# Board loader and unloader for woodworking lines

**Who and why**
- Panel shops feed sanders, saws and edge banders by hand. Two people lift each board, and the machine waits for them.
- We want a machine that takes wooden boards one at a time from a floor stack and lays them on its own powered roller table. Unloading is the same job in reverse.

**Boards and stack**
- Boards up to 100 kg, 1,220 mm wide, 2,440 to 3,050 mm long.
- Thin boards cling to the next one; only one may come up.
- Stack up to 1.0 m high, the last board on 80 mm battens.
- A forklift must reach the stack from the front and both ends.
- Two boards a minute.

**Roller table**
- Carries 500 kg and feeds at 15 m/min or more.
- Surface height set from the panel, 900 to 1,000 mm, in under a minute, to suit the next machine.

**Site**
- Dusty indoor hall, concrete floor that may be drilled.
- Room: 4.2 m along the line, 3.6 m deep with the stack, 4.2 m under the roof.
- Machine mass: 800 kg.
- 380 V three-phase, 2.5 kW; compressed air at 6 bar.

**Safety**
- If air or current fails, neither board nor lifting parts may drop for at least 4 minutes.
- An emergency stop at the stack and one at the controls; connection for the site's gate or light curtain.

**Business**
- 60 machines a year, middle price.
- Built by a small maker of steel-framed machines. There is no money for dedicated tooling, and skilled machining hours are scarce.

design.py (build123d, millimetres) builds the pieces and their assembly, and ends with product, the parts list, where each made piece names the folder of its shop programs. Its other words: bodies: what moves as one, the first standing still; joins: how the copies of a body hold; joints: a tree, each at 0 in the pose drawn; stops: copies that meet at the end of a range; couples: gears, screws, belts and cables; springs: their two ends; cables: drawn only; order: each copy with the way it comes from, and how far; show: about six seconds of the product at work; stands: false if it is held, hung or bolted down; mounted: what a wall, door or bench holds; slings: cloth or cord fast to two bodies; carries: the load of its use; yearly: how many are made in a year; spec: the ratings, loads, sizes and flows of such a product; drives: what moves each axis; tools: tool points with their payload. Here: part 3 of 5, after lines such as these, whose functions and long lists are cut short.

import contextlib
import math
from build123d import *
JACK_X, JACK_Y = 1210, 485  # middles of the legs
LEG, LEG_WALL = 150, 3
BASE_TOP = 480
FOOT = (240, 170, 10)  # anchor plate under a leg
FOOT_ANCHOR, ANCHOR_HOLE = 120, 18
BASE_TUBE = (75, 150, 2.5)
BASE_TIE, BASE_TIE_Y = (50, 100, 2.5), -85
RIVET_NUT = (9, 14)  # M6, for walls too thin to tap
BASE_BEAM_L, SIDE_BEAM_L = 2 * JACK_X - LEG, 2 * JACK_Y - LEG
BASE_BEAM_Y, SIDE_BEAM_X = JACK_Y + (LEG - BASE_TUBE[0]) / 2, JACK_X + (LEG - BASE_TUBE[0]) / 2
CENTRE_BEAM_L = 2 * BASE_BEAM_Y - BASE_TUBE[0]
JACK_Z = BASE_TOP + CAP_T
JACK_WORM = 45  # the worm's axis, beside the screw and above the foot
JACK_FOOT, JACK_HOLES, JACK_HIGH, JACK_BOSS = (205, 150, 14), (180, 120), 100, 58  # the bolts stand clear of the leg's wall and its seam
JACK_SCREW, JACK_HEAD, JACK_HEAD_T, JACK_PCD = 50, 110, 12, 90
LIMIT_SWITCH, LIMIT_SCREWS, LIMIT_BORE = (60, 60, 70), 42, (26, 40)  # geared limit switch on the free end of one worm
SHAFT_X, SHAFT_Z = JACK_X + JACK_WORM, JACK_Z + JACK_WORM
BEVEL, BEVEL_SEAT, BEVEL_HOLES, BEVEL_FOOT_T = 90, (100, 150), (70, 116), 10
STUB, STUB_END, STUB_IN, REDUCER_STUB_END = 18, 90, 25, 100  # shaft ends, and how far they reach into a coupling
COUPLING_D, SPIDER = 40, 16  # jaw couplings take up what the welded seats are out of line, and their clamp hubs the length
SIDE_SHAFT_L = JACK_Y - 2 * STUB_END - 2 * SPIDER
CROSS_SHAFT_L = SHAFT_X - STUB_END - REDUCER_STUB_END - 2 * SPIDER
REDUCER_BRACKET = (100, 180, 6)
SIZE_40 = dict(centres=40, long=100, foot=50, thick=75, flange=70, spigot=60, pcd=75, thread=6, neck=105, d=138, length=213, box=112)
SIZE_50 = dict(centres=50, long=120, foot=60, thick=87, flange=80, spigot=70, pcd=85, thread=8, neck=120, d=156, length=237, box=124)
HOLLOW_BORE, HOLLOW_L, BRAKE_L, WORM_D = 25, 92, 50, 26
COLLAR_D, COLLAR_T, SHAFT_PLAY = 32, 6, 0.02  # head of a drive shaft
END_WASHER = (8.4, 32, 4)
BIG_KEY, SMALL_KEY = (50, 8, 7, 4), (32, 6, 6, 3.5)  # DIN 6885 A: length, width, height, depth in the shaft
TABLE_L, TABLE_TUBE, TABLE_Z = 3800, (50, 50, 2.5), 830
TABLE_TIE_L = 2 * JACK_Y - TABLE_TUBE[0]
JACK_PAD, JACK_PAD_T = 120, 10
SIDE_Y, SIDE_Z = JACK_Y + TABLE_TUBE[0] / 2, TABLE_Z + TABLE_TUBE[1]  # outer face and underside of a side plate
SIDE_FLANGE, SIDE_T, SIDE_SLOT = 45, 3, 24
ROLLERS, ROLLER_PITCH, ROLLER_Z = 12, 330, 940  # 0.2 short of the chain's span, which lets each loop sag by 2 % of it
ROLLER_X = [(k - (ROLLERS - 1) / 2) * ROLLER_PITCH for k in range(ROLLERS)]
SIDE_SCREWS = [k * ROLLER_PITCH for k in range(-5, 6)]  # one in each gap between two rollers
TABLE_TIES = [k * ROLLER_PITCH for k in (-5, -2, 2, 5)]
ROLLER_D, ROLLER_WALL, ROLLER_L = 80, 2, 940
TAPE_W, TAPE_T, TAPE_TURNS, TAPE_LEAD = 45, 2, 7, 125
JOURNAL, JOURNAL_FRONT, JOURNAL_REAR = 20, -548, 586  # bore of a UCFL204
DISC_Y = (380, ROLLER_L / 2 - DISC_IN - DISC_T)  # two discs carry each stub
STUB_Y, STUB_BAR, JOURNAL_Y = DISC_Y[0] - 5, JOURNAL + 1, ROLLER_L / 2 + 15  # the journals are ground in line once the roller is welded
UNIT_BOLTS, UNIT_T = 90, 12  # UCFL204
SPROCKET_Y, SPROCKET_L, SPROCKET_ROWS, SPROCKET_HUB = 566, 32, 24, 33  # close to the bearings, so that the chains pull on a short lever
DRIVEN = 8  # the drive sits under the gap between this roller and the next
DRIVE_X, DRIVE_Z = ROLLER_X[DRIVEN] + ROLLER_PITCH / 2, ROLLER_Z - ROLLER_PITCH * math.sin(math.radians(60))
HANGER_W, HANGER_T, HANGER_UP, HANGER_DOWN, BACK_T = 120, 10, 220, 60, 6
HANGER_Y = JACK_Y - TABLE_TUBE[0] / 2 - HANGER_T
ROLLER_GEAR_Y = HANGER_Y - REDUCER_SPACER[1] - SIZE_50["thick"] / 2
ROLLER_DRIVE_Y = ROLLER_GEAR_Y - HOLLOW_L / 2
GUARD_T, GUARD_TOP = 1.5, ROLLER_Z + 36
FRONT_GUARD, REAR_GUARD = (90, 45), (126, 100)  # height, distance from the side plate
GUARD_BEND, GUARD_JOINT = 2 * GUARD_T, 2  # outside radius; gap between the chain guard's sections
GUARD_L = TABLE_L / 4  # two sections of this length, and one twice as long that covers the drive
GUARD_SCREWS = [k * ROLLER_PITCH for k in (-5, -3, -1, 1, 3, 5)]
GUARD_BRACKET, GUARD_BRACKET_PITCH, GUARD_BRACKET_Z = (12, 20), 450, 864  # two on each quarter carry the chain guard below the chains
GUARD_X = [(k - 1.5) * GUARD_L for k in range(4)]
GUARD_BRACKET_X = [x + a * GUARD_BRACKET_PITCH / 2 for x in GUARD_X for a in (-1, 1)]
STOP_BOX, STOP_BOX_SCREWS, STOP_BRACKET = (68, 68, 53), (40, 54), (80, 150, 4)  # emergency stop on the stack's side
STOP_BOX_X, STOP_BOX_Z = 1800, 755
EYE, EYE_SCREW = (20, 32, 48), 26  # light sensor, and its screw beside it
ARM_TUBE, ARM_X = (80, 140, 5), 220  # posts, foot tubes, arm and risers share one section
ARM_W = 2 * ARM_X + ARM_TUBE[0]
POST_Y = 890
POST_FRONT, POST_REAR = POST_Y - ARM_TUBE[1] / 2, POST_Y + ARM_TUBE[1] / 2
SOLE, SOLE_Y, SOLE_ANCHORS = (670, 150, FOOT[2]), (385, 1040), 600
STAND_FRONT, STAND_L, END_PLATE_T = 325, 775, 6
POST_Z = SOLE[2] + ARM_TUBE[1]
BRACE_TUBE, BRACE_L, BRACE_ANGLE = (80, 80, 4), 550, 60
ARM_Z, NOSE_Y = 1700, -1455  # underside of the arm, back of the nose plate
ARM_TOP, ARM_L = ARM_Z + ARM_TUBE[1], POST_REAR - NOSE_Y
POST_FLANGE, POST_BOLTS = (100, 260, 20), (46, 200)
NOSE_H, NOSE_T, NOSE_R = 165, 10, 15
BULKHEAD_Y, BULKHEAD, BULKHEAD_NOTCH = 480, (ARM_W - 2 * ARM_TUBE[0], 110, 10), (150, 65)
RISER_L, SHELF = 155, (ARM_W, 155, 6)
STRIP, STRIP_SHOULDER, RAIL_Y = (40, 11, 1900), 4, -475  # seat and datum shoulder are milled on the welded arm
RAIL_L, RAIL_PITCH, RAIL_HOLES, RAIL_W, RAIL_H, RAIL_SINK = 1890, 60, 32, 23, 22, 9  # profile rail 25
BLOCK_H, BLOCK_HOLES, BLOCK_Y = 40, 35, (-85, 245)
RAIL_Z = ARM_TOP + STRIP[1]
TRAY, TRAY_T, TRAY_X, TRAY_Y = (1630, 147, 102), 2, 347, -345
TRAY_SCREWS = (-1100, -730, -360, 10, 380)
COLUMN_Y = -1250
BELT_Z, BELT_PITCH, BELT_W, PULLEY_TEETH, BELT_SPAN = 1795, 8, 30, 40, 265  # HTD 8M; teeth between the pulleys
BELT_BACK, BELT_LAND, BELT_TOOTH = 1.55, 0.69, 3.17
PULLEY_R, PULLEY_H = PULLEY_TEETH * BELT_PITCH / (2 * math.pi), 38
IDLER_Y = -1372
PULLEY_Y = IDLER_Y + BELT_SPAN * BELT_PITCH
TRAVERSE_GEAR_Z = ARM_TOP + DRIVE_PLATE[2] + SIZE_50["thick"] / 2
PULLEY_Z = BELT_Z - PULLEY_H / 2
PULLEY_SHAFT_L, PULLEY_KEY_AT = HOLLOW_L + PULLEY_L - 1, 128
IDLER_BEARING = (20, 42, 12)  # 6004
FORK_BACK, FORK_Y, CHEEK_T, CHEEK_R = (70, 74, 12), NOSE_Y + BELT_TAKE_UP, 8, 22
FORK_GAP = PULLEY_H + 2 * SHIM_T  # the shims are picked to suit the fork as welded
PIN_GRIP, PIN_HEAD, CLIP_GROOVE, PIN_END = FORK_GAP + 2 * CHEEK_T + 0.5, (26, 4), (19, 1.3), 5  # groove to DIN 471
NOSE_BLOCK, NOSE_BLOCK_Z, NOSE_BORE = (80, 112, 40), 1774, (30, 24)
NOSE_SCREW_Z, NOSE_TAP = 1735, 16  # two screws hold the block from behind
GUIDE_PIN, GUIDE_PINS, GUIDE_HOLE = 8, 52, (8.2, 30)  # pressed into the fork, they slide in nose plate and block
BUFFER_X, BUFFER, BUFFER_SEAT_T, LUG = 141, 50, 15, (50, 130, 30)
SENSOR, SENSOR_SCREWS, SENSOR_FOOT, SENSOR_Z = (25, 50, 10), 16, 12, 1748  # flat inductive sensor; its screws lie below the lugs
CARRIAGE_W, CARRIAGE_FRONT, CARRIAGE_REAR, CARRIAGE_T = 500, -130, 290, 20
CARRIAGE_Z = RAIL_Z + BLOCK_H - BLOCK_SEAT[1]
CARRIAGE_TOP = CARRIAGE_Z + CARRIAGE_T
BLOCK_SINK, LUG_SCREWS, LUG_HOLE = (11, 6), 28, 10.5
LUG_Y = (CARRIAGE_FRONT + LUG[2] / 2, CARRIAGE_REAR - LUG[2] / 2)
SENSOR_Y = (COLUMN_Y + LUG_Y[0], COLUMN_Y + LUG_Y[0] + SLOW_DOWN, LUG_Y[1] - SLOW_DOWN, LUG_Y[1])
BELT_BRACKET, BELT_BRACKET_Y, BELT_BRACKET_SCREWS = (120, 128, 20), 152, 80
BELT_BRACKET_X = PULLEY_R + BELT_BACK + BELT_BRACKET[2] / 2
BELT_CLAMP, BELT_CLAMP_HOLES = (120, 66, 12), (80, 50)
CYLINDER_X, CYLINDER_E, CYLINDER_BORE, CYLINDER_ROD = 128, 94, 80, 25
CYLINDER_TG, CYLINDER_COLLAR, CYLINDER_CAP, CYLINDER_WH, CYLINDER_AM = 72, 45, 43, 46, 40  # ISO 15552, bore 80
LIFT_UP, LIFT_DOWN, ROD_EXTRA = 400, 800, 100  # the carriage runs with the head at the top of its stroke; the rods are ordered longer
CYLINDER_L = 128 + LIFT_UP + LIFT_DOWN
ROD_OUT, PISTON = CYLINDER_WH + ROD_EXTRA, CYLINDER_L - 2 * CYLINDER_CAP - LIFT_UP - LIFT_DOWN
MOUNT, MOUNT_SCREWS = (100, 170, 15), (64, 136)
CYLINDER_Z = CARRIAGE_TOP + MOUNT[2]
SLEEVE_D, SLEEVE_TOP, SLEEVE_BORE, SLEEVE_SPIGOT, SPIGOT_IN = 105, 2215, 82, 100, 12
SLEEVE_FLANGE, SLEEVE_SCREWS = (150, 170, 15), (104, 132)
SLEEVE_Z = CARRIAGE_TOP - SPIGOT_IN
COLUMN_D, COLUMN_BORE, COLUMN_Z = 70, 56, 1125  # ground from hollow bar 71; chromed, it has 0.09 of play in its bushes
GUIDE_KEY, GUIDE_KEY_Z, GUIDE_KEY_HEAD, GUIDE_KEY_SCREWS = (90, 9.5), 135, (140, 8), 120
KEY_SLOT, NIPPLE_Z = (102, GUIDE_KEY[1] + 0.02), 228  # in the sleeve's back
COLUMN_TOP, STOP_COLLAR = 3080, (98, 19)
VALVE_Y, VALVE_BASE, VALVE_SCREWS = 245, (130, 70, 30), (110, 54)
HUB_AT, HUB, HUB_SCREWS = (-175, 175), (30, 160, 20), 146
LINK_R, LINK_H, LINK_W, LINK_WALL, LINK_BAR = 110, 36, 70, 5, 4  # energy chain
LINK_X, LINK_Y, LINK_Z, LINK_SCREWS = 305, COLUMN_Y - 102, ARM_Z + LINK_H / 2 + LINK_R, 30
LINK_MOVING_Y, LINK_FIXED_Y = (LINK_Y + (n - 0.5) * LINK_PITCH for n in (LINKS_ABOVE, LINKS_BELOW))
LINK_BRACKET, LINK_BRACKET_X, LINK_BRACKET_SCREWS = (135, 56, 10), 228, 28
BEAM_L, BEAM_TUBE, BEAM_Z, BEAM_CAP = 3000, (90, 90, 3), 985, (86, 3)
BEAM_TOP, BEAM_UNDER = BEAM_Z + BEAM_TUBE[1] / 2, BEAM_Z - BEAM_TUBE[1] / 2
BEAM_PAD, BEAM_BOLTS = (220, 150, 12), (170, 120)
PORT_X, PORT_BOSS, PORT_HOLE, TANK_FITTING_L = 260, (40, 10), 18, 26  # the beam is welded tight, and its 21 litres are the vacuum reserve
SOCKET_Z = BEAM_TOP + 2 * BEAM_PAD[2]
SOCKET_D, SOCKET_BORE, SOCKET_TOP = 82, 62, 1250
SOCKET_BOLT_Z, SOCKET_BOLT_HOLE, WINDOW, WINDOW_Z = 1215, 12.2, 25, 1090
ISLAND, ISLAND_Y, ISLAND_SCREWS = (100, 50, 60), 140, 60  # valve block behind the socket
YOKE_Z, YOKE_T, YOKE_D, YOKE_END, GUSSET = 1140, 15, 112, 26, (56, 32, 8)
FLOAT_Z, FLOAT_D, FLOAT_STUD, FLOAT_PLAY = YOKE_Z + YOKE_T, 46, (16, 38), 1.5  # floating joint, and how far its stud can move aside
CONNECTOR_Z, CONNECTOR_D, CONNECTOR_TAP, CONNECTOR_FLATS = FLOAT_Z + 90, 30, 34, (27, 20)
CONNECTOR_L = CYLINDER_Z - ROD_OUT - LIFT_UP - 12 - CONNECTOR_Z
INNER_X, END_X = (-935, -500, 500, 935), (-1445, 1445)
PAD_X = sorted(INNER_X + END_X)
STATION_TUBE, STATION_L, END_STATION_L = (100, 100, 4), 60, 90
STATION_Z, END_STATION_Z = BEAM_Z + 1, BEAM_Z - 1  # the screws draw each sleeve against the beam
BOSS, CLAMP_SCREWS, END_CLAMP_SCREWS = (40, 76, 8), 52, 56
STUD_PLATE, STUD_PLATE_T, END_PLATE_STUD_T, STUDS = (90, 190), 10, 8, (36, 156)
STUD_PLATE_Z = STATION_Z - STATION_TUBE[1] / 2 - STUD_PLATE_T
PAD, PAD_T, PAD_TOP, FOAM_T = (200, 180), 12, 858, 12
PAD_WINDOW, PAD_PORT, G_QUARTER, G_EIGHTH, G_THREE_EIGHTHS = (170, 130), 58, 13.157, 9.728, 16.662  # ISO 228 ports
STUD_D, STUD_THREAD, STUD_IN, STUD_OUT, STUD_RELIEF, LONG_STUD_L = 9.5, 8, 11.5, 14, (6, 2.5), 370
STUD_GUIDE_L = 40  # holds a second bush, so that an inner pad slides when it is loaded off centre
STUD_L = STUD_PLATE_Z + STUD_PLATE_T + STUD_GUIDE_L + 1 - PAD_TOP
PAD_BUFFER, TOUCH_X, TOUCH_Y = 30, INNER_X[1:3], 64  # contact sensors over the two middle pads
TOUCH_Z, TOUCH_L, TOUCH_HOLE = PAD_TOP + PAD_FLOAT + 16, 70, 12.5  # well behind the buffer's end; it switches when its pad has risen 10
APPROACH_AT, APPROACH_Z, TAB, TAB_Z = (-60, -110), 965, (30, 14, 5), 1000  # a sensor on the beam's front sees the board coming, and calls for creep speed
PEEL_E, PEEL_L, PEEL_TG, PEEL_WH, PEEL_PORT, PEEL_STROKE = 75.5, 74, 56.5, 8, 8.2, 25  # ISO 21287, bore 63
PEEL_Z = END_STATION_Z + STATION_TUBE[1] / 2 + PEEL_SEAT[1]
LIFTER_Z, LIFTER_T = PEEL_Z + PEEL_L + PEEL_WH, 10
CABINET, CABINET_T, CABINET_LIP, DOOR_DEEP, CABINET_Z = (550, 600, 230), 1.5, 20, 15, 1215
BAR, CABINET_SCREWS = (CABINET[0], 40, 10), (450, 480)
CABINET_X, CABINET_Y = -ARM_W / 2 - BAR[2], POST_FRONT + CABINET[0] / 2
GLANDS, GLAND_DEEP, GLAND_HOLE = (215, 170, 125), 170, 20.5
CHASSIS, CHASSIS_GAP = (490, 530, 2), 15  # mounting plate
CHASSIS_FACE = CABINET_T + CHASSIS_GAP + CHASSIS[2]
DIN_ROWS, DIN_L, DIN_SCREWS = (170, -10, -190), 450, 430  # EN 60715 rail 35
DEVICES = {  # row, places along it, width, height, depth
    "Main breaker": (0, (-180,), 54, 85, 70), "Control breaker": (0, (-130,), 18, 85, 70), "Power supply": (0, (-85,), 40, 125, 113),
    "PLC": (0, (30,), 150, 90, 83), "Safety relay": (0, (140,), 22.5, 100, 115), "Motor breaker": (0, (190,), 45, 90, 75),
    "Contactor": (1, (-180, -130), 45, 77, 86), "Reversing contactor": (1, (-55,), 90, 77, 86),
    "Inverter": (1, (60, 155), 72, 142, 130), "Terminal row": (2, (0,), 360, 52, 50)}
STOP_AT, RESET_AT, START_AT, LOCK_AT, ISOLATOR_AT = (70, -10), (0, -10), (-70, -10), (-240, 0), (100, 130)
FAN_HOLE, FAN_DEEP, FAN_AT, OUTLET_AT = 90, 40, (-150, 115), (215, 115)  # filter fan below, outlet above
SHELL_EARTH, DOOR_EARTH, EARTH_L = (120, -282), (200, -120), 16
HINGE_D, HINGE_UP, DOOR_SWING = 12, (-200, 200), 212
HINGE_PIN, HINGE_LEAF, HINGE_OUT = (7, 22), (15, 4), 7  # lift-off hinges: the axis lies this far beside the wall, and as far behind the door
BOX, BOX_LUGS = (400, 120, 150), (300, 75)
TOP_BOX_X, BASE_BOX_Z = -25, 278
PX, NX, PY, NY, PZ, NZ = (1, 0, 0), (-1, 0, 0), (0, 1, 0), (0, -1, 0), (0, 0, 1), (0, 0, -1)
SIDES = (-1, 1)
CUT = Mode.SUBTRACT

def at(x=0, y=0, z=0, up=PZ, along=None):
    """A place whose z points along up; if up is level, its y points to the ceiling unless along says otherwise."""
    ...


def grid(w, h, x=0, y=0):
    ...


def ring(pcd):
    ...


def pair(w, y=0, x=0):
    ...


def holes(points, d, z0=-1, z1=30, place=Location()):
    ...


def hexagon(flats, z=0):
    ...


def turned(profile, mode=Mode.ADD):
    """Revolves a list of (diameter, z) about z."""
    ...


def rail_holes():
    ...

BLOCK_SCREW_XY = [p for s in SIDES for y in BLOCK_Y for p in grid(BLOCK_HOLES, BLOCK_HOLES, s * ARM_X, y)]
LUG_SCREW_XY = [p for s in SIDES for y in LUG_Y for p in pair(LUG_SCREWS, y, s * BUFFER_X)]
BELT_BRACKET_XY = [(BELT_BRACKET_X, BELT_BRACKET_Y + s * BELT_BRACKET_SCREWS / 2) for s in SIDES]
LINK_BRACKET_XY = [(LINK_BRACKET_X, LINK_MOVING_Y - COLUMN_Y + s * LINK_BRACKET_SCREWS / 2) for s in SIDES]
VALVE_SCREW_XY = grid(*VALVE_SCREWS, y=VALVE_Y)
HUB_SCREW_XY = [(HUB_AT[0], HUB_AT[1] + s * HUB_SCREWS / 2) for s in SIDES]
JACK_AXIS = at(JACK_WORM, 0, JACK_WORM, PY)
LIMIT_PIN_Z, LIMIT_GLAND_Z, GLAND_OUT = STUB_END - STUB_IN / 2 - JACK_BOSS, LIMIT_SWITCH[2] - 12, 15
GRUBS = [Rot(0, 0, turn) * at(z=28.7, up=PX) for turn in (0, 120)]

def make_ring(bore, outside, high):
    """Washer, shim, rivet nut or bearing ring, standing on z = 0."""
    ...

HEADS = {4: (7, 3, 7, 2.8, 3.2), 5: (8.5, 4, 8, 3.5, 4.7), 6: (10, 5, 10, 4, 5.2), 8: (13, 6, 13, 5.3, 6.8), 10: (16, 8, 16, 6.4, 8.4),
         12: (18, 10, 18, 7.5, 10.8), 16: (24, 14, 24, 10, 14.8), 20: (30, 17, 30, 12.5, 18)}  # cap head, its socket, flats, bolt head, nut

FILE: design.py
STANDARDS = {"Cap screw": "ISO4762", "Hex bolt": "ISO4017", "Button screw": "ISO7380", "Set screw": "ISO4026", "Nut": "ISO4032", "Thin nut": "ISO4035",
             "Lock nut": "ISO7040", "Washer": "ISO7089", "Dowel": "ISO2338", "Threaded rod": "ROD"}


def make_fastener(name):
    """A standard screw, nut, washer or pin by its name; threads are plain."""
    kind, size = name.rsplit(" ", 1)
    standard = STANDARDS[kind]
    d, length = (*map(float, size.lstrip("M").split("x")), 0)[:2]
    cap, socket, flats, head, nut = HEADS[d]
    with BuildPart() as part:
        if standard == "ISO2338":
            turned([(0, 0), (0.8 * d, 0), (d, 0.1 * d), (d, length - 0.1 * d), (0.8 * d, length), (0, length)])
        elif standard == "ISO7089":
            add(make_ring(*{5: (5.3, 10, 1), 8: (8.4, 16, 1.6), 10: (10.5, 20, 2), 16: (17, 30, 3)}[d]))
        elif standard in ("ISO4032", "ISO4035", "ISO7040"):
            extrude(hexagon(flats), d / 2 if standard == "ISO4035" else nut)
            if standard == "ISO7040":
                turned([(0, nut), (0.94 * flats, nut), (0.8 * flats, nut + 0.3 * d), (0, nut + 0.3 * d)])
            holes([(0, 0)], d)
        else:
            turned([(0, -length), (d - 1.2, -length), (d, 0.6 - length), (d, 0), (0, 0)])
            if standard == "ISO4017":
                extrude(hexagon(flats), head)
            elif standard == "ISO4762":
                turned([(0, 0), (cap, 0), (cap, 0.9 * d), (0.9 * cap, d), (0, d)])
                extrude(hexagon(socket, 0.45 * d), d, mode=CUT)
            elif standard == "ISO7380":
                wide = {5: 9.5, 6: 10.5}[d]
                turned([(0, 0), (wide, 0), (wide, 0.08 * d), (0.9 * wide, 0.22 * d), (0.7 * d, 0.55 * d), (0, 0.55 * d)])
                extrude(hexagon(0.55 * d, 0.2 * d), d, mode=CUT)
            elif standard == "ISO4026":
                extrude(hexagon(d / 2, -0.39 * d), d, mode=CUT)
    return part.part


# ======== where each copy stands, listed in the order of assembly

AT, BODIES, JOINS, ORDER = {}, {"frame": []}, [], []
open_steps = [ORDER]


def place(name, body, places):
    """Notes the places of copies and the body they move with, and gives their names."""
    first = len(AT.setdefault(name, [])) + 1
    AT[name] += places
    copies = [f"{name}-{k}" for k in range(first, first + len(places))]
    BODIES.setdefault(body, []).extend(copies)
    return copies


def step(copies, way, travel):
    """way is the side that the copies come from, a list of moves from their place outward, or how they are wound on."""
    how = {"in_place": way} if isinstance(way, str) else {"path": way} if isinstance(way, list) else {"from": list(way), "travel": travel}
    open_steps[-1].append({"put": copies, **(how if open_steps[-1] else {})})


def fit(name, body, places, way=PZ, travel=60, join=None, to=()):
    """Puts copies in; each is joined to all of to."""
    copies = place(name, body, places)
    step(copies, way, travel)
    JOINS.extend([copy, other, join] for copy in copies for other in to)
    return copies


def drive_in(name, body, places, travel=None, join=None, to=()):
    """Puts screws, nuts and the like in, each along its own axis."""
    copies = place(name, body, places)
    ways = [tuple(round(v, 3) + 0 for v in p.z_axis.direction) for p in places]
    for way in dict.fromkeys(ways):
        step([c for c, w in zip(copies, ways) if w == way], way, travel or 25 + (float(name.split("x")[-1]) if "x" in name.split()[-1] else 0))
    JOINS.extend([copy, other, join] for copy, other in zip(copies, to))
    return copies


@contextlib.contextmanager
def aside(way, travel=60):
    """What is fitted within is built on the bench, and then goes in as one."""
    steps = []
    open_steps.append(steps)
    yield
    open_steps.pop()
    name = steps[0]["put"][0].strip("@") + " set"
    open_steps[-1].append({"group": name, "steps": steps})
    step(["@" + name], way, travel)


def on(base, points, z=0, up=PZ):
    return [base * at(x, y, z, up) for x, y in points]


def toward(s, axis):
    return tuple(s * v for v in axis)


def fit_gearmotor(name, size, gear, wheel, wheel_body, box_side, way, travel=60):
    """gear and wheel place the reducer and its output; the terminal box faces box_side turned about the motor's axis."""
    motor = gear * at(size["flange"], size["centres"], 0, PX, box_side)
    with aside(way, travel):
        step(place(f"{name} reducer", "table" if name == "Roller" else "frame", [gear]) + place(f"{name} motor", "table" if name == "Roller" else "frame", [motor])
             + place(f"{name} rotor", f"{name.lower()} rotor", [motor]) + place(f"{name} worm wheel", wheel_body, [wheel]), PZ, 0)
    return motor


def key_on(shaft, key, d, z):
    return shaft * at(d / 2 - key[3], 0, z, PX, PZ)


def rivet_nuts(body, seats, tubes):
    """The bulge that setting raises behind the wall is left off."""
    drive_in("Rivet nut", body, [seat * Pos(0, 0, -RIVET_NUT[1]) for seat in seats], 40, "crimp", tubes)


SIDE_NAME = {-1: "left", 1: "right"}
CORNERS = [(a, b) for a in SIDES for b in SIDES]

# ---- base
legs, base_beams = {}, {}
beam_z = BASE_TOP - BASE_TUBE[1] / 2
centre_beam = fit("Centre beam", "frame", [at(0, -CENTRE_BEAM_L / 2, beam_z, PY)])
for b in SIDES:
    base_beams[b] = fit("Base beam", "frame", [at(-BASE_BEAM_L / 2, b * BASE_BEAM_Y, beam_z, PX)], toward(b, PY), 100, "weld", centre_beam)
for a in SIDES:
    for b in SIDES:
        x, y = a * JACK_X, b * JACK_Y
        legs[a, b] = fit("Box leg" if (a, b) == (1, -1) else "Leg", "frame", [at(x, y, FOOT[2], along=PY)], toward(a, PX), 100, "weld", base_beams[b])
        fit("Leg foot", "frame", [at(x, y, 0, along=toward(-a, PX))], toward(b, PY), 200, "weld", legs[a, b])
        fit("Leg cap", "frame", [at(x, y, BASE_TOP)], PZ, 60, "weld", legs[a, b])
    side_beam = fit("Side beam", "frame", [at(a * SIDE_BEAM_X, -SIDE_BEAM_L / 2, beam_z, PY)], toward(a, PX), 120, "weld", legs[a, -1] + legs[a, 1])
    fit("Base tie", "frame", [at(a * BASE_TUBE[0] / 2, BASE_TIE_Y, BASE_TOP - BASE_TIE[1] / 2, toward(a, PX))], PZ, 150, "weld", centre_beam + side_beam)
    fit("Bevel seat", "frame", [at(a * SHAFT_X, 0, BASE_TOP)], PZ, 60, "weld", side_beam)
bracket = at(BASE_TUBE[0] / 2, 0, SHAFT_Z, PX)
fit("Reducer bracket", "frame", [bracket], PX, 60, "weld", centre_beam)
BASE_BOX = at(JACK_X + LEG / 2, BOX[1] / 2 - JACK_Y - LEG / 2, BASE_BOX_Z, PX, NZ)
rivet_nuts("frame", on(BASE_BOX, pair(*BOX_LUGS)), legs[1, -1] * 2)
drive_in("Anchor", "frame", [at(a * (JACK_X - FOOT_ANCHOR), b * JACK_Y) for a, b in CORNERS], 60)


# ---- table height drive
def fit_line_shaft(name, body, tip, way, long):
    """Pushes a tube with its two couplings onto the stub that ends at tip, and gives the couplings and the places of their pins."""
    tube = at(*tip, way) * Pos(0, 0, SPIDER)
    hubs = [tube * Pos(0, 0, -SPIDER - STUB_IN), tube * at(z=long + SPIDER + STUB_IN, up=NZ, along=NX)]
    with aside(way):
        shaft = fit(name, body, [tube])
        couplings = [fit("Coupling", body, [hub], toward(s, way), 40, "clamp", shaft)[0] for s, hub in zip(SIDES, hubs)]
    return couplings, [at(*(hub * Pos(0, 0, STUB_IN / 2)).position) for hub in hubs]


def pin_hubs(name, body, hubs, places, stubs):
    pins = drive_in(name, body, places, 60, "press", hubs)
    JOINS.extend([pin, stub, "press"] for pin, stub in zip(pins, stubs))


table_gear = at(0, 0, SHAFT_Z, NX)
TABLE_MOTOR = fit_gearmotor("Table", SIZE_40, table_gear, table_gear, "cross shaft", NZ, NX, 200)
drive_in("Cap screw M6x16", "frame", on(bracket, ring(SIZE_40["pcd"]), REDUCER_BRACKET[2]))
for a in SIDES:
    out, body, hand = toward(a, PX), f"{SIDE_NAME[a]} shaft", SIDE_NAME[a].title()
    cross = fit_line_shaft("Cross shaft", "cross shaft", (a * REDUCER_STUB_END, 0, SHAFT_Z), out, CROSS_SHAFT_L)
    bevel = at(a * SHAFT_X, 0, JACK_Z, along=out)
    pinion, through = place(f"{hand} bevel pinion", "cross shaft", [bevel * at(z=JACK_WORM, up=NX)]), place(f"{hand} bevel shaft", body, [bevel * at(z=JACK_WORM, up=PY)])
    step(place(f"{hand} bevel gearbox", "frame", [bevel]) + pinion + through, out, 160)
    drive_in("Cap screw M8x20", "frame", on(bevel, grid(*BEVEL_HOLES), BEVEL_FOOT_T))
    pin_hubs("Coupling pin", "cross shaft", *cross, ["Table worm wheel-1"] + pinion)
    for b in SIDES:
        side = fit_line_shaft("Side shaft", body, (a * SHAFT_X, b * STUB_END, SHAFT_Z), toward(b, PY), SIDE_SHAFT_L)
        jack = at(a * JACK_X, b * JACK_Y, JACK_Z, along=out)
        worm = place("Jack worm", body, [jack * JACK_AXIS])
        step(place("Jack housing", "frame", [jack]) + worm + place("Jack screw", "table", [jack * Pos(0, 0, TABLE_Z - JACK_PAD_T - JACK_Z)]), [[0, b * (STUB_IN + 2), 0], [0, 0, 200]], 0)
        drive_in("Hex bolt M10x25", "frame", on(jack, grid(*JACK_HOLES), JACK_FOOT[2]))
        pin_hubs("Coupling pin", body, *side, through + worm)
TABLE_LIMIT = at(SHAFT_X, JACK_Y + JACK_BOSS, SHAFT_Z, PY)
limit_rotor = place("Limit rotor", "right shaft", [TABLE_LIMIT])
step(place("Limit switch", "frame", [TABLE_LIMIT]) + limit_rotor, PY, 60)
drive_in("Cap screw M5x80", "frame", on(TABLE_LIMIT, pair(LIMIT_SCREWS), LIMIT_SWITCH[2]))
pin_hubs("Spring pin", "right shaft", limit_rotor, [at(SHAFT_X, JACK_Y + JACK_BOSS + LIMIT_PIN_Z, SHAFT_Z)], ["Jack worm-4"])

# ---- roller table
rail_z = TABLE_Z + TABLE_TUBE[1] / 2
gear_hanger, bearing_hanger = at(DRIVE_X, HANGER_Y + HANGER_T, DRIVE_Z, NY), at(DRIVE_X, SIDE_Y, DRIVE_Z, PY)
STOP_STATION = at(STOP_BOX_X, TABLE_TUBE[0] / 2 - JACK_Y, STOP_BOX_Z, NY)
with aside(PZ, 300):
    front_rail = fit("Table rail", "table", [at(-TABLE_L / 2, -JACK_Y, rail_z, PX)])
    ties = fit("Table tie", "table", [at(x, -TABLE_TIE_L / 2, rail_z, PY) for x in TABLE_TIES], PZ, 80, "weld", front_rail)
    rear_rail = fit("Table rail", "table", [at(-TABLE_L / 2, JACK_Y, rail_z, PX)], PY, 60, "weld", ties)
    for b, rail in zip(SIDES, (front_rail, rear_rail)):
        fit("Jack pad", "table", [at(a * JACK_X, b * JACK_Y, TABLE_Z - JACK_PAD_T) for a in SIDES], NZ, 60, "weld", rail)
        drive_in("Tube plug", "table", [at(a * TABLE_L / 2, b * JACK_Y, rail_z, toward(a, PX)) for a in SIDES], 60, "press", rail * 2)
    fit("Gear hanger", "table", [gear_hanger], NY, 60, "weld", rear_rail)
    fit("Bearing hanger", "table", [bearing_hanger], PY, 60, "weld", rear_rail)
    fit("Guard bracket", "table", [at(x, SIDE_Y, GUARD_BRACKET_Z, PY) for x in GUARD_BRACKET_X], PY, 60, "weld", rear_rail)
    fit("Stop bracket", "table", [STOP_STATION * Pos(0, 0, -STOP_BRACKET[2])], PY, 60, "weld", front_rail)
for a, b in CORNERS:
    for x, y in ring(JACK_PCD):
        fit("Cap screw M8x20", "table", [at(a * JACK_X + x, b * JACK_Y + y, TABLE_Z - JACK_PAD_T - JACK_HEAD_T, NZ)], [[0, 0, -30], [0, math.copysign(150, y), 0]])
BOARD_SENSOR, HEIGHT_SENSOR = at(TABLE_TIES[2], 0, SIDE_Z, along=PY), at(TABLE_TIES[2], BASE_TIE_Y, TABLE_Z, NZ, PY)  # the second looks down on the base's tie
eye_screws, side_screws = [eye * Pos(EYE_SCREW, 0) for eye in (BOARD_SENSOR, HEIGHT_SENSOR)], [(x, b * JACK_Y) for x in SIDE_SCREWS for b in SIDES]
rivet_nuts("table", eye_screws + on(at(), side_screws, SIDE_Z), ties[2:3] * 2 + (front_rail + rear_rail) * len(SIDE_SCREWS))
fit("Side plate", "table", [at(0, b * SIDE_Y, SIDE_Z, toward(-b, PY)) for b in SIDES], PZ, 220)
drive_in("Cap screw M6x16", "table", on(at(), side_screws, SIDE_Z + SIDE_T))
fit("Board sensor", "table", [BOARD_SENSOR])
fit("Height sensor", "table", [HEIGHT_SENSOR], NZ)
drive_in("Cap screw M6x16", "table", [screw * Pos(0, 0, 3) for screw in eye_screws])
step(place("Stop station", "table", [STOP_STATION]) + place("Stop station head", "table", [STOP_STATION * Pos(0, 0, STOP_BOX[2])]), NY, 120)
drive_in("Cap screw M4x8", "table", on(STOP_STATION, grid(*STOP_BOX_SCREWS), 3), 80)

def fit_bearing_unit(seat, body):
    step(place("Bearing housing", "table", [seat]) + place("Bearing insert", body, [seat]), tuple(round(v) for v in seat.z_axis.direction), 120)
    drive_in("Set screw M6x5", body, [seat * grub * Pos(0, 0, JOURNAL / 2 + 5) for grub in GRUBS], 25)


def fit_sprocket(x, z, body):
    sprocket = at(x, SPROCKET_Y, z, PY)
    drive_in("Key 6x6x32", body, [key_on(sprocket, SMALL_KEY, JOURNAL, 0)], 20)
    fit("Sprocket", body, [sprocket], PY, 80)
    drive_in("Set screw M6x6", body, [sprocket * at(0, JOURNAL / 2 + 6, 0, PY)], 15)


for k, x in enumerate(ROLLER_X):
    body = f"roller {k + 1}"
    with aside(PZ, 120):
        tube = fit("Roller tube", body, [at(x, -ROLLER_L / 2, ROLLER_Z, PY)])
        for b, name in zip(SIDES, ("Idle stub", "Drive stub")):
            out = toward(b, PY)
            with aside(out, 150):
                stub = fit(name, body, [at(x, b * STUB_Y, ROLLER_Z, out)])
                discs = fit("Roller disc", body, [at(x, b * y, ROLLER_Z, out) for y in DISC_Y], out, 260, "weld", stub)
            JOINS += [[disc, tube[0], "weld"] for disc in discs]
        fit("Roller tape", body, [at(x, -(TAPE_LEAD * TAPE_TURNS + TAPE_W) / 2, ROLLER_Z, PY)], "wound", 0, "glue", tube)
    seats = [at(x, b * SIDE_Y, ROLLER_Z, toward(b, PY)) for b in SIDES]
    for seat in seats:
        fit_bearing_unit(seat, body)
    drive_in("Hex bolt M10x25", "table", [p for seat in seats for p in on(seat, pair(UNIT_BOLTS), UNIT_T)])
    drive_in("Nut M10", "table", [p for seat in seats for p in on(seat, pair(UNIT_BOLTS), -SIDE_T, NZ)], 15)
    fit_sprocket(x, ROLLER_Z, body)

fit("Reducer spacer", "table", [gear_hanger * Pos(0, 0, HANGER_T)], NY)
ROLLER_MOTOR = fit_gearmotor("Roller", SIZE_50, at(DRIVE_X, ROLLER_GEAR_Y, DRIVE_Z, NY, NX), at(DRIVE_X, ROLLER_GEAR_Y, DRIVE_Z, PY), "conveyor", PY, NY, 100)
for name, z in (("Washer M8", 0), ("Cap screw M8x25", -1.6)):
    for x, y in ring(SIZE_50["pcd"]):
        fit(name, "table", [gear_hanger * at(x, y, z, NZ)], [[0, 28, 0], [-x, 0, 0], [0, 0, -110 - y], [0, 150, 0]])  # up between the hangers
drive_shaft = at(DRIVE_X, ROLLER_DRIVE_Y, DRIVE_Z, PY)
with aside(NY, 280):
    fit("Sprocket shaft", "conveyor", [drive_shaft])
    drive_in("Key 8x7x50", "conveyor", [key_on(drive_shaft, BIG_KEY, HOLLOW_BORE, HOLLOW_L / 2)], 20)
fit_bearing_unit(bearing_hanger * Pos(0, 0, BACK_T), "conveyor")
drive_in("Hex bolt M10x30", "table", on(bearing_hanger, pair(UNIT_BOLTS), BACK_T + UNIT_T))
for name, z in (("Washer M10", 0), ("Nut M10", -2)):
    fit(name, "table", on(bearing_hanger, pair(UNIT_BOLTS), z, NZ), [[0, -15, 0], [0, 0, -110], [0, 150, 0]])
fit_sprocket(DRIVE_X, DRIVE_Z, "conveyor")

# each chain: the wheel that drives, the wheel that follows, the row of teeth; wheel ROLLERS is the gearmotor's
CHAINS = [(ROLLERS, DRIVEN, 0), (ROLLERS, DRIVEN + 1, 1), *((k - 1, k, k % 2) for k in range(DRIVEN + 2, ROLLERS))] + [(k + 1, k, k % 2) for k in reversed(range(DRIVEN))]
wheels = [Vector(x, SPROCKET_Y, ROLLER_Z) for x in ROLLER_X] + [Vector(DRIVE_X, SPROCKET_Y, DRIVE_Z)]
fit("Roller chain", "table", [at(*(wheels[i] + (0, (row - 0.5) * SPROCKET_ROWS, 0)), PY, tuple(wheels[j] - wheels[i])) for i, j, row in CHAINS], "wound")
front_guard, rear_guard = (at(0, b * (SIDE_Y + reach + GUARD_T), GUARD_TOP, toward(-b, PY), toward(-b, PX)) for b, (_, reach) in zip(SIDES, (FRONT_GUARD, REAR_GUARD)))
drive_in("Standoff M5x45", "table", [at(x, -SIDE_Y, ROLLER_Z, NY) for x in GUARD_SCREWS], 60)
drive_in("Nut M5", "table", [at(x, SIDE_T - SIDE_Y, ROLLER_Z, PY) for x in GUARD_SCREWS])
fit("Front guard", "table", [front_guard], NY, 120)
drive_in("Button screw M5x10", "table", on(front_guard, [(x, GUARD_TOP - ROLLER_Z) for x in GUARD_SCREWS], 0, NZ))
for a, name, x in ((-1, "Chain guard", GUARD_X[0]), (1, "Long chain guard", GUARD_L)):
    with aside(PY, 120):
        channel = fit(name, "table", [rear_guard * Pos(-x, 0)])
        if a * DRIVE_X > 0:
            fit("Drive guard", "table", [rear_guard * Pos(-DRIVE_X, REAR_GUARD[0] - GUARD_BEND)], NZ, 60, "weld", channel)
        end = at(a * (TABLE_L / 2 - GUARD_T), SIDE_Y + (REAR_GUARD[1] + 0.5) / 2, GUARD_TOP - REAR_GUARD[0] / 2, toward(a, PX))
        drive_in("Guard end", "table", [end], 25, "weld", channel)
fit("Chain guard", "table", [rear_guard * Pos(-GUARD_X[1], 0)], PY, 120)
drive_in("Button screw M6x12", "table", on(rear_guard, [(x, GUARD_TOP - GUARD_BRACKET_Z) for x in GUARD_BRACKET_X], 0, NZ))

# ---- stand
foot_z, flange_z = SOLE[2] + ARM_TUBE[1] / 2, ARM_Z - 2 * POST_FLANGE[2]
with aside(PY, 600):
    soles = fit("Sole", "frame", [at(0, y) for y in SOLE_Y])
    feet, posts = [], []
    for a in SIDES:
        x = a * ARM_X
        feet += fit("Foot tube", "frame", [at(x, STAND_FRONT, foot_z, PY, PX)], PZ, 60, "weld", soles)
        posts += fit("Post", "frame", [at(x, POST_Y, POST_Z)], PZ, 60, "weld", feet[-1:])
        toe = Pos(x, POST_FRONT - BRACE_L * math.cos(math.radians(BRACE_ANGLE)), POST_Z)
        fit("Brace", "frame", [toe * Rot(BRACE_ANGLE - 90, 0, 0)], toward(a, PX), 120, "weld", [feet[-1], posts[-1]])
        fit("Post flange", "frame", [at(x, POST_Y, flange_z)], PZ, 60, "weld", posts[-1:])
    drive_in("Foot plate", "frame", [at(0, STAND_FRONT, foot_z, NY), at(0, STAND_FRONT + STAND_L, foot_z, PY)], 60, "weld", feet[:1] * 2)
    JOINS += [[f"Foot plate-{k}", feet[1], "weld"] for k in (1, 2)]
    fit("Cabinet bar", "frame", [at(-ARM_W / 2, CABINET_Y, CABINET_Z + s * CABINET_SCREWS[1] / 2, NX) for s in SIDES], NX, 60, "weld", posts[:1])
drive_in("Anchor", "frame", [at(x, y) for y in SOLE_Y for x, _ in pair(SOLE_ANCHORS)], 60)

# ---- arm
arm_z = ARM_Z + ARM_TUBE[1] / 2
drive_plate, shelf = at(0, PULLEY_Y, ARM_TOP), at(0, POST_FRONT, ARM_TOP + RISER_L)
with aside(PZ, 100):
    nose = fit("Nose plate", "frame", [at(0, NOSE_Y, ARM_Z, NY)])
    fit("Buffer seat", "frame", [at(a * BUFFER_X, NOSE_Y, BELT_Z, PY) for a in SIDES], PY, 60, "weld", nose)
    tubes = [fit(name, "frame", [at(a * ARM_X, NOSE_Y, arm_z, PY)], PY, 60, "weld", nose)[0] for a, name in zip(SIDES, ("Left arm tube", "Right arm tube"))]
    fit("Bulkhead", "frame", [at(0, BULKHEAD_Y, arm_z, PY)], PZ, 160, "weld", tubes)
    tail = fit("Tail plate", "frame", [at(0, POST_REAR + END_PLATE_T, arm_z, NY)], PY, 60, "weld", tubes)
    fit("Drive plate", "frame", [drive_plate], PZ, 60, "weld", tubes)
    risers = []
    for a, tube in zip(SIDES, tubes):
        # welded all round: a 6 mm fillet across the tail plate's foot takes the pull of the rear bolts
        fit("Arm pad", "frame", [at(a * ARM_X, POST_Y, ARM_Z - POST_FLANGE[2])], NZ, 60, "weld", [tube] + tail)
        fit("Rail strip", "frame", [at(a * ARM_X, RAIL_Y, ARM_TOP, along=PY)], PZ, 60, "weld", [tube])
        risers += fit("Riser", "frame", [at(a * ARM_X, POST_Y, ARM_TOP, along=NX)], PZ, 60, "weld", [tube])
    fit("Shelf", "frame", [shelf], PZ, 60, "weld", risers)
post_bolts = [p for a in SIDES for p in on(at(a * ARM_X, POST_Y), grid(*POST_BOLTS), flange_z, NZ)]
drive_in("Washer M16", "frame", post_bolts)
drive_in("Hex bolt M16x40", "frame", [p * Pos(0, 0, 3) for p in post_bolts])
rails = [at(a * ARM_X, RAIL_Y, RAIL_Z, along=PY) for a in SIDES]
fit("Profile rail", "frame", rails)
drive_in("Cap screw M6x20", "frame", [p for rail in rails for p in on(rail, rail_holes(), RAIL_H - RAIL_SINK)])
for y in BLOCK_Y:
    fit("Rail block", "carriage", [at(a * ARM_X, COLUMN_Y + y, RAIL_Z, along=PY) for a in SIDES], PY, RAIL_Y + RAIL_L / 2 - COLUMN_Y - y + 80)
drive_in("End buffer", "frame", [at(a * BUFFER_X, y, BELT_Z, way) for y, way in ((NOSE_Y + BUFFER_SEAT_T, PY), (BULKHEAD_Y, NY)) for a in SIDES], 70)
station_sensors = [at(ARM_TUBE[0] / 2 - ARM_X, y, SENSOR_Z, PX) for y in SENSOR_Y]
drive_in("Station sensor", "frame", station_sensors)
drive_in("Cap screw M4x16", "frame", [p for sensor in station_sensors for p in on(sensor, pair(SENSOR_SCREWS), SENSOR[2])])

# ---- belt drive
TRAVERSE_MOTOR = fit_gearmotor("Traverse", SIZE_50, at(0, PULLEY_Y, TRAVERSE_GEAR_Z, along=PY), at(0, PULLEY_Y, TRAVERSE_GEAR_Z, NZ, PY), "pulley", PZ, [[0, 0, 4], [0, 400, 0]])
drive_in("Cap screw M8x20", "frame", on(drive_plate, ring(SIZE_50["pcd"]), 0, NZ))
pulley_shaft = at(0, PULLEY_Y, TRAVERSE_GEAR_Z + HOLLOW_L / 2, NZ, PY)
with aside(PZ, 250):
    fit("Pulley shaft", "pulley", [pulley_shaft])
    drive_in("Key 8x7x50", "pulley", [key_on(pulley_shaft, BIG_KEY, HOLLOW_BORE, z) for z in (HOLLOW_L / 2, PULLEY_KEY_AT)], 20)
fit("Drive pulley", "pulley", [at(0, PULLEY_Y, PULLEY_Z, along=PY)], NZ, 180)
drive_in("End washer", "pulley", [at(0, PULLEY_Y, PULLEY_Z, NZ)])
drive_in("Cap screw M8x20", "pulley", [at(0, PULLEY_Y, PULLEY_Z - END_WASHER[2], NZ)])

nose_face, fork_face, cheek_z = NOSE_Y - NOSE_T, FORK_Y + FORK_BACK[2], BELT_Z - FORK_GAP / 2
fit("Nose block", "frame", [at(0, nose_face, NOSE_BLOCK_Z, NY)], NY)
drive_in("Cap screw M8x20", "frame", [at(x, NOSE_Y, NOSE_SCREW_Z, PY) for x, _ in pair(GUIDE_PINS)])
with aside(PY, 70):
    fork = fit("Fork back", "frame", [at(0, FORK_Y, BELT_Z, PY)])
    fit("Fork cheek", "frame", [at(0, IDLER_Y, z) for z in (cheek_z - CHEEK_T, cheek_z + FORK_GAP)], PY, 60, "weld", fork)
    drive_in("Dowel 8x50", "frame", [at(x, fork_face, BELT_Z, NY) for x, _ in pair(GUIDE_PINS)], 30, "press", fork * 2)
    fit("Threaded rod M12x70", "frame", [at(0, fork_face, BELT_Z, PY)], NY, 30)  # set with thread-locker
    with aside(PY, 120):
        idler = fit("Idler", "idler", [at(0, IDLER_Y, PULLEY_Z)])
        fit("Idler spacer", "frame", [at(0, IDLER_Y, PULLEY_Z + IDLER_BEARING[2])])
        for s in SIDES:
            seat = at(0, IDLER_Y, BELT_Z + s * (PULLEY_H / 2 - IDLER_BEARING[2]), toward(s, PZ))
            outer = place("Bearing outer ring", "idler", [seat])
            step(outer + place("Bearing inner ring", "frame", [seat]), toward(s, PZ), 40)
            JOINS.append([outer[0], idler[0], "press"])
            drive_in("Idler shim", "frame", [seat * Pos(0, 0, IDLER_BEARING[2])])
    pin = fit("Idler pin", "frame", [at(0, IDLER_Y, cheek_z + FORK_GAP + CHEEK_T, NZ)], PZ, 90)
    drive_in("Set screw M4x12", "frame", [at((IDLER_BEARING[0] - SHAFT_PLAY) / 2 + 12, IDLER_Y, BELT_Z + s * (FORK_GAP + CHEEK_T) / 2, PX) for s in SIDES])
    fit("Circlip", "frame", [at(0, IDLER_Y, cheek_z + FORK_GAP + CHEEK_T - PIN_GRIP, NZ)], NZ, 30, "snap", pin)
drive_in("Lock nut M12", "frame", [at(0, nose_face - NOSE_BLOCK[2] + NOSE_BORE[1], BELT_Z, NY)], 40)  # tensions the belt
# the belt is an open length whose ends meet under the clamp, and it travels with the carriage; it is drawn as a still ring
fit("Timing belt", "frame", [at(0, IDLER_Y, BELT_Z - BELT_W / 2, along=PY)], "wound")

# ---- carriage
CARRIAGE = at(0, COLUMN_Y, CARRIAGE_Z)
with aside(PZ, 250):
    fit("Carriage plate", "carriage", [CARRIAGE])
    fit("Stop lug", "carriage", [CARRIAGE * at(a * BUFFER_X, y - LUG[2] / 2, 0, PY) for y in LUG_Y for a in SIDES], NZ)
    fit("Belt bracket", "carriage", [CARRIAGE * at(BELT_BRACKET_X - BELT_BRACKET[2] / 2, BELT_BRACKET_Y, 0, PX)], NZ)
    drive_in("Cap screw M10x35", "carriage", on(CARRIAGE, LUG_SCREW_XY, CARRIAGE_T))
    drive_in("Cap screw M8x35", "carriage", on(CARRIAGE, BELT_BRACKET_XY, CARRIAGE_T))
drive_in("Cap screw M6x20", "carriage", on(CARRIAGE, BLOCK_SCREW_XY, CARRIAGE_T - BLOCK_SINK[1]))
belt_clamp = at(PULLEY_R - BELT_LAND, COLUMN_Y + BELT_BRACKET_Y, BELT_Z, NX)
drive_in("Belt clamp", "carriage", [belt_clamp], 30)
drive_in("Cap screw M6x25", "carriage", on(belt_clamp, grid(*BELT_CLAMP_HOLES), BELT_CLAMP[2]), 30)
with aside(PZ, 100):
    sleeve = fit("Guide sleeve", "carriage", [at(0, COLUMN_Y, SLEEVE_Z)])
    fit("Sleeve flange", "carriage", [at(0, COLUMN_Y, CARRIAGE_TOP)], NZ, 60, "weld", sleeve)
    for z, way in ((CARRIAGE_Z, NZ), (SLEEVE_TOP, PZ)):
        mouth = at(0, COLUMN_Y, z, toward(-1, way), toward(-way[2], PX))
        bush = fit("Guide bush", "carriage", [mouth], way, 100, "press", sleeve)
        fit("Wiper", "carriage", [mouth], way, 30, "glue", bush)
    drive_in("Grease nipple", "carriage", [at(0, COLUMN_Y + SLEEVE_D / 2, SLEEVE_Z + NIPPLE_Z, PY)])
    key_seat = at(0, COLUMN_Y + SLEEVE_D / 2, SLEEVE_Z + GUIDE_KEY_Z, PY, PZ)
    fit("Guide key", "carriage", [key_seat * at(0, GUIDE_KEY[1] / 2, 0, NY)], PY, 40)
    drive_in("Cap screw M5x16", "carriage", on(key_seat, pair(GUIDE_KEY_SCREWS), GUIDE_KEY_HEAD[1]))
drive_in("Cap screw M10x30", "carriage", on(CARRIAGE, grid(*SLEEVE_SCREWS), CARRIAGE_T + SLEEVE_FLANGE[2]))
PORT_Y, LOWER_PORT_Z, UPPER_PORT_Z = COLUMN_Y + CYLINDER_E / 2, CYLINDER_Z + CYLINDER_CAP / 2, CYLINDER_Z + CYLINDER_L - CYLINDER_CAP / 2
cylinders = []
for a in SIDES:
    mount, cylinder = at(a * CYLINDER_X, COLUMN_Y, CARRIAGE_TOP), at(a * CYLINDER_X, COLUMN_Y, CYLINDER_Z, NZ, NX)
    with aside(PZ, 700):
        cylinders += place("Lift cylinder", "carriage", [cylinder])
        step(cylinders[-1:] + place("Lift rod", "head", [cylinder * Pos(0, 0, LIFT_UP)]), PZ, 0)
        fit("Cylinder mount", "carriage", [mount], NZ, 620)
        drive_in("Cap screw M10x30", "carriage", on(mount, grid(CYLINDER_TG, CYLINDER_TG), 0, NZ))
    drive_in("Cap screw M10x30", "carriage", on(mount, grid(*MOUNT_SCREWS), MOUNT[2]))
    drive_in("Port check", "carriage", [at(a * CYLINDER_X, PORT_Y, LOWER_PORT_Z, PY)])
    drive_in("Throttle elbow", "carriage", [at(a * CYLINDER_X, PORT_Y, UPPER_PORT_Z, PY)])
REED_Z = [CYLINDER_Z + CYLINDER_CAP + PISTON / 2 + up for up in (0, LIFT_DOWN + LIFT_UP)]  # one at each end of the stroke; the upper lets the carriage run
drive_in("Reed switch", "carriage", [at(-CYLINDER_X - CYLINDER_E / 2 + 1.5, COLUMN_Y, z, NX) for z in REED_Z], 25, "snap", cylinders[:1] * 2)
VALVE, SENSOR_HUB = CARRIAGE * Pos(0, VALVE_Y, CARRIAGE_T), CARRIAGE * Pos(*HUB_AT, CARRIAGE_T)
fit("Lift valve", "carriage", [VALVE])
drive_in("Cap screw M6x40", "carriage", on(CARRIAGE, VALVE_SCREW_XY, CARRIAGE_T + VALVE_BASE[2]))
fit("Sensor hub", "carriage", [SENSOR_HUB])
drive_in("Cap screw M6x30", "carriage", on(CARRIAGE, HUB_SCREW_XY, CARRIAGE_T + HUB[2]))
fit("Chain bracket", "carriage", [at(LINK_BRACKET_X, LINK_MOVING_Y, CARRIAGE_TOP)])
drive_in("Cap screw M8x25", "carriage", on(CARRIAGE, LINK_BRACKET_XY, CARRIAGE_T + LINK_BRACKET[2]))
fit("Chain tray", "frame", [at(TRAY_X, TRAY_Y, ARM_Z - TRAY_T, along=PY)], [[0, 0, -5], [200, 0, 0]])
drive_in("Cap screw M5x8", "frame", [at(ARM_X, y, ARM_Z - TRAY_T, NZ) for y in TRAY_SCREWS])
fit("Energy chain", "frame", [at(LINK_X, LINK_Y, LINK_Z, PX)], "threaded")
drive_in("Cap screw M6x16", "frame", on(at(LINK_X, LINK_FIXED_Y, ARM_Z), pair(LINK_SCREWS), LINK_BAR))
drive_in("Nut M6", "frame", on(at(LINK_X, LINK_FIXED_Y, ARM_Z), pair(LINK_SCREWS), -TRAY_T, NZ))
drive_in("Cap screw M6x12", "carriage", on(at(LINK_X, LINK_MOVING_Y, CARRIAGE_TOP), pair(LINK_SCREWS), LINK_BRACKET[2] + LINK_BAR))

# ---- column and socket
HEAD = at(0, COLUMN_Y)
with aside(PZ, SLEEVE_TOP - COLUMN_Z + 100):
    column = fit("Column", "head", [HEAD * Pos(0, 0, COLUMN_Z)])
    fit("Stop collar", "head", [HEAD * Pos(0, 0, SLEEVE_TOP + LIFT_DOWN)], PZ, 120, "clamp", column)
    fit("Column grommet", "head", [HEAD * Pos(0, 0, COLUMN_TOP)], PZ, 40, "press", column)
rod_ends = pair(2 * CYLINDER_X)
drive_in("Thin nut M20x1.5", "head", on(HEAD, rod_ends, CONNECTOR_Z + CONNECTOR_L + 10, NZ), 60)
fit("Rod connector", "head", on(HEAD, rod_ends, CONNECTOR_Z), NZ, 60)
for joint in on(HEAD, rod_ends, FLOAT_Z):
    with aside(NZ):
        step(place("Floating joint", "head", [joint]) + place("Floating stud", "head", [joint]), PZ, 0)
        drive_in("Thin nut M20x1.5", "head", [joint * Pos(0, 0, CONNECTOR_Z - FLOAT_Z - 10)], 60)
with aside(NZ, 200):
    socket = fit("Socket", "head", [HEAD * Pos(0, 0, SOCKET_Z)])
    fit("Socket flange", "head", [HEAD * Pos(0, 0, SOCKET_Z - BEAM_PAD[2])], NZ, 60, "weld", socket)
    yoke = fit("Yoke", "head", [HEAD * Pos(0, 0, YOKE_Z)], PZ, 160, "weld", socket)
    for a in SIDES:
        fit("Gusset", "head", [HEAD * at(a * SOCKET_D / 2, a * GUSSET[2] / 2, FLOAT_Z, toward(-a, PY))], PZ, 130, "weld", socket + yoke)
drive_in("Cap screw M12x100", "head", [HEAD * at(0, -SOCKET_D / 2, SOCKET_BOLT_Z, NY)])
drive_in("Lock nut M12", "head", [HEAD * at(0, SOCKET_D / 2, SOCKET_BOLT_Z, PY)], 40)
drive_in("Lock nut M16", "head", on(HEAD, rod_ends, YOKE_Z, NZ), 40)


# ---- beam with its six stations
def fit_pad(station, body, out, stud_name, stud_travel):
    """Brings a pad with its studs, springs and elbow up under a station, and gives the studs' places."""
    studs = on(station, grid(*STUDS), PAD_TOP)
    with aside(NZ, stud_travel):
        plate = fit("Pad plate", body, [station * at(z=PAD_TOP - PAD_T, along=toward(out, PX))])
        fit("Pad foam", body, [station * Pos(0, 0, PAD_TOP - PAD_T - FOAM_T)], NZ, 40, "glue", plate)
        drive_in("Pad elbow", body, [station * Pos(-out * PAD_PORT, 0, PAD_TOP)])
        drive_in(stud_name, body, studs)  # set with thread-locker, as are all set screws and the screws in turning shafts
        drive_in("Pad spring", body, studs, stud_travel)
    return studs


port_y = BEAM_TUBE[0] / 2 + PORT_BOSS[1]
TANK_FITTING, EJECTOR = (HEAD * at(a * PORT_X, port_y, BEAM_Z, PY, NZ) for a in SIDES)
with aside(NZ, 200):
    beam = fit("Beam", "head", [HEAD * at(BEAM_CAP[1] - BEAM_L / 2, 0, BEAM_Z, PX)])
    drive_in("Beam cap", "head", [HEAD * at(a * (BEAM_L / 2 - BEAM_CAP[1]), 0, BEAM_Z, toward(a, PX)) for a in SIDES], 25, "weld", beam * 2)
    fit("Beam pad", "head", [HEAD * Pos(0, 0, BEAM_TOP)], PZ, 60, "weld", beam)
    fit("Port boss", "head", [port * Pos(0, 0, -PORT_BOSS[1]) for port in (TANK_FITTING, EJECTOR)], PY, 40, "weld", beam)
    drive_in("Tank fitting", "head", [TANK_FITTING])
    drive_in("Ejector", "head", [EJECTOR])
    for x in sorted(PAD_X, key=abs):
        out, station, end = (1 if x > 0 else -1), HEAD * Pos(x, 0), x in END_X
        z, long = (END_STATION_Z, END_STATION_L) if end else (STATION_Z, STATION_L)
        top, under = z + STATION_TUBE[1] / 2, z - STATION_TUBE[1] / 2
        clamps = [(0, s * (END_CLAMP_SCREWS if end else CLAMP_SCREWS) / 2) for s in SIDES]
        with aside(toward(out, PX), BEAM_L / 2 - abs(x) + 100):
            sleeve = fit("End sleeve" if end else "Station sleeve", "head", [station * at(-long / 2, 0, z, PX)])
            plate = fit("End stud plate" if end else "Stud plate", "head", [station * Pos(0, 0, STUD_PLATE_Z)], NZ, 40, "weld", sleeve)
            fit("Peel seat" if end else "Clamp boss", "head", [station * Pos(0, 0, top)], PZ, 40, "weld", sleeve)
            if x == TOUCH_X[0]:
                fit("Sensor tab", "head", [station * Pos(0, 0, TAB_Z)], NY, 120, "weld", sleeve)
            if not end:
                guides = fit("Stud guide", "head", on(station, grid(*STUDS), under), PZ, 60, "weld", plate)
                drive_in("Stud bush", "head", on(station, grid(*STUDS), under + STUD_GUIDE_L), 25, "press", guides)
            drive_in("Stud bush", "head", on(station, grid(*STUDS), STUD_PLATE_Z, NZ), 25, "press", plate * 4)  # each spring bears on a flange, and keeps it in
            drive_in("Pad buffer", "head", [station * at(z=STUD_PLATE_Z, up=NZ)])
        pad = f"pad {PAD_X.index(x) + 1}"
        if end:
            drive_in("Set screw M8x20", "head", on(station, clamps, BEAM_UNDER - 20, NZ))
            drive_in("Thin nut M8", "head", on(station, clamps, STUD_PLATE_Z, NZ))
            peel, lifter = station * at(z=PEEL_Z, along=toward(-out, PY)), f"{SIDE_NAME[out]} lifter"
            step(place("Peel cylinder", "head", [peel]) + place("Peel rod", lifter, [peel]), PZ, 60)
            drive_in("Cap screw M6x80", "head", on(peel, grid(PEEL_TG, PEEL_TG), PEEL_L))
            drive_in("Peel fitting", "head", [peel * at(0, -PEEL_E / 2, z, NY) for z in (PEEL_PORT, PEEL_L - PEEL_PORT)])
            fit("Lifter plate", lifter, [station * Pos(0, 0, LIFTER_Z)])
            drive_in("Cap screw M10x25", lifter, [station * Pos(0, 0, LIFTER_Z + LIFTER_T)])
            fit_pad(station, pad, out, "Long stud", LONG_STUD_L + 40)
            collars = [station * at(u, v, LIFTER_Z + LIFTER_T, along=toward(1 if v > 0 else -1, PY)) for u, v in grid(*STUDS)]
            drive_in("Set collar", pad, collars, 160)
            drive_in("Set screw M5x5", pad, [collar * at(STUD_D / 2 + 5, 0, 5, PX) for collar in collars])
        else:
            drive_in("Nut M8", "head", on(station, clamps, top + BOSS[2]))
            drive_in("Hex bolt M8x25", "head", on(station, clamps, BEAM_TOP + 25))
            if x in TOUCH_X:
                fit("Contact sensor", "head", [station * Pos(0, TOUCH_Y, TOUCH_Z)], PZ, 160)
                drive_in("Thin nut M12x1", "head", [station * at(0, TOUCH_Y, under), station * at(0, TOUCH_Y, STUD_PLATE_Z, NZ)], 140)
            if x == TOUCH_X[0]:
                fit("Approach sensor", "head", [station * Pos(*APPROACH_AT, APPROACH_Z)], PZ, 80)
                drive_in("Thin nut M12x1", "head", [station * at(*APPROACH_AT, TAB_Z + TAB[2]), station * at(*APPROACH_AT, TAB_Z, NZ)], 50)
            studs = fit_pad(station, pad, out, "Pad stud", STUD_L + 40)
            drive_in("Washer M8", pad, [stud * Pos(0, 0, STUD_L) for stud in studs])
            drive_in("Lock nut M8", pad, [stud * Pos(0, 0, STUD_L + 1.6) for stud in studs])
drive_in("Hex bolt M10x25", "head", on(HEAD, grid(*BEAM_BOLTS), SOCKET_Z), 35)
VALVE_BLOCK = HEAD * Pos(0, ISLAND_Y, SOCKET_Z)
fit("Valve block", "head", [VALVE_BLOCK], PZ, 100)
drive_in("Cap screw M6x70", "head", on(VALVE_BLOCK, pair(ISLAND_SCREWS), ISLAND[2]))

# ---- cabinet
BACK = at(CABINET_X, CABINET_Y, CABINET_Z, NX)
DOOR = at(CABINET_X - CABINET[2] - DOOR_DEEP, CABINET_Y, CABINET_Z, PX)
LIDS = {s: at(CABINET_X, CABINET_Y, CABINET_Z + s * CABINET[1] / 2, toward(-s, PZ), toward(-s, PY)) for s in SIDES}
ISOLATOR, FAN, OUTLET = (BACK * at(up=PX) * at(*spot, -CABINET[0] / 2, NZ) for spot in (ISOLATOR_AT, FAN_AT, OUTLET_AT))
LOCK = DOOR * at(*LOCK_AT, 0, NZ, NX)
HINGE_XY = (CABINET_X - CABINET[2] + HINGE_OUT, CABINET_Y + CABINET[0] / 2 + HINGE_OUT)
HINGES = [at(*HINGE_XY, CABINET_Z + up) for up in HINGE_UP]


def fit_through_sheet(name, nut, body, seat):
    drive_in(name, body, [seat], 70)
    drive_in(nut, body, [seat * at(z=-CABINET_T, up=NZ)], 50)

with aside(NX, 100):
    shell = fit("Cabinet shell", "frame", [BACK])
    drive_in("Earth stud", "frame", on(BACK, [SHELL_EARTH], CABINET_T), 250, "weld", shell)
    fit("Hinge pin half", "frame", HINGES, PY, 40, "weld", shell)
    for s, name in zip(SIDES, ("Cabinet floor", "Cabinet lid")):
        fit(name, "frame", [LIDS[s]], toward(s, PZ), 40, "weld", shell)
        for x in GLANDS:
            fit_through_sheet("Gland", "Gland nut", "frame", LIDS[s] * at(-s * x, GLAND_DEEP, 0, NZ))
drive_in("Standoff M8x15", "frame", on(BACK, grid(*CABINET_SCREWS), CABINET_T))
with aside(NX, 260):
    fit("Chassis plate", "frame", [BACK * Pos(0, 0, CHASSIS_FACE - CHASSIS[2])])
    din_rails = drive_in("DIN rail", "frame", on(BACK, [(0, y) for y in DIN_ROWS], CHASSIS_FACE))
    din_screws = [p for y in DIN_ROWS for p in pair(DIN_SCREWS, y)]
    drive_in("Cap screw M4x8", "frame", on(BACK, din_screws, CHASSIS_FACE + 1))
    drive_in("Nut M4", "frame", on(BACK, din_screws, CHASSIS_FACE - CHASSIS[2], NZ))
drive_in("Hex bolt M8x12", "frame", on(BACK, grid(*CABINET_SCREWS), CHASSIS_FACE))
for name, (row, spots, *_) in DEVICES.items():
    drive_in(name, "frame", on(BACK, [(x, DIN_ROWS[row]) for x in spots], CHASSIS_FACE), 240, "snap", [din_rails[row]] * len(spots))
drive_in("Filter fan", "frame", [FAN], 70, "snap", shell)
drive_in("Outlet filter", "frame", [OUTLET], 40, "snap", shell)
fit_through_sheet("Isolator", "Panel nut", "frame", ISOLATOR)
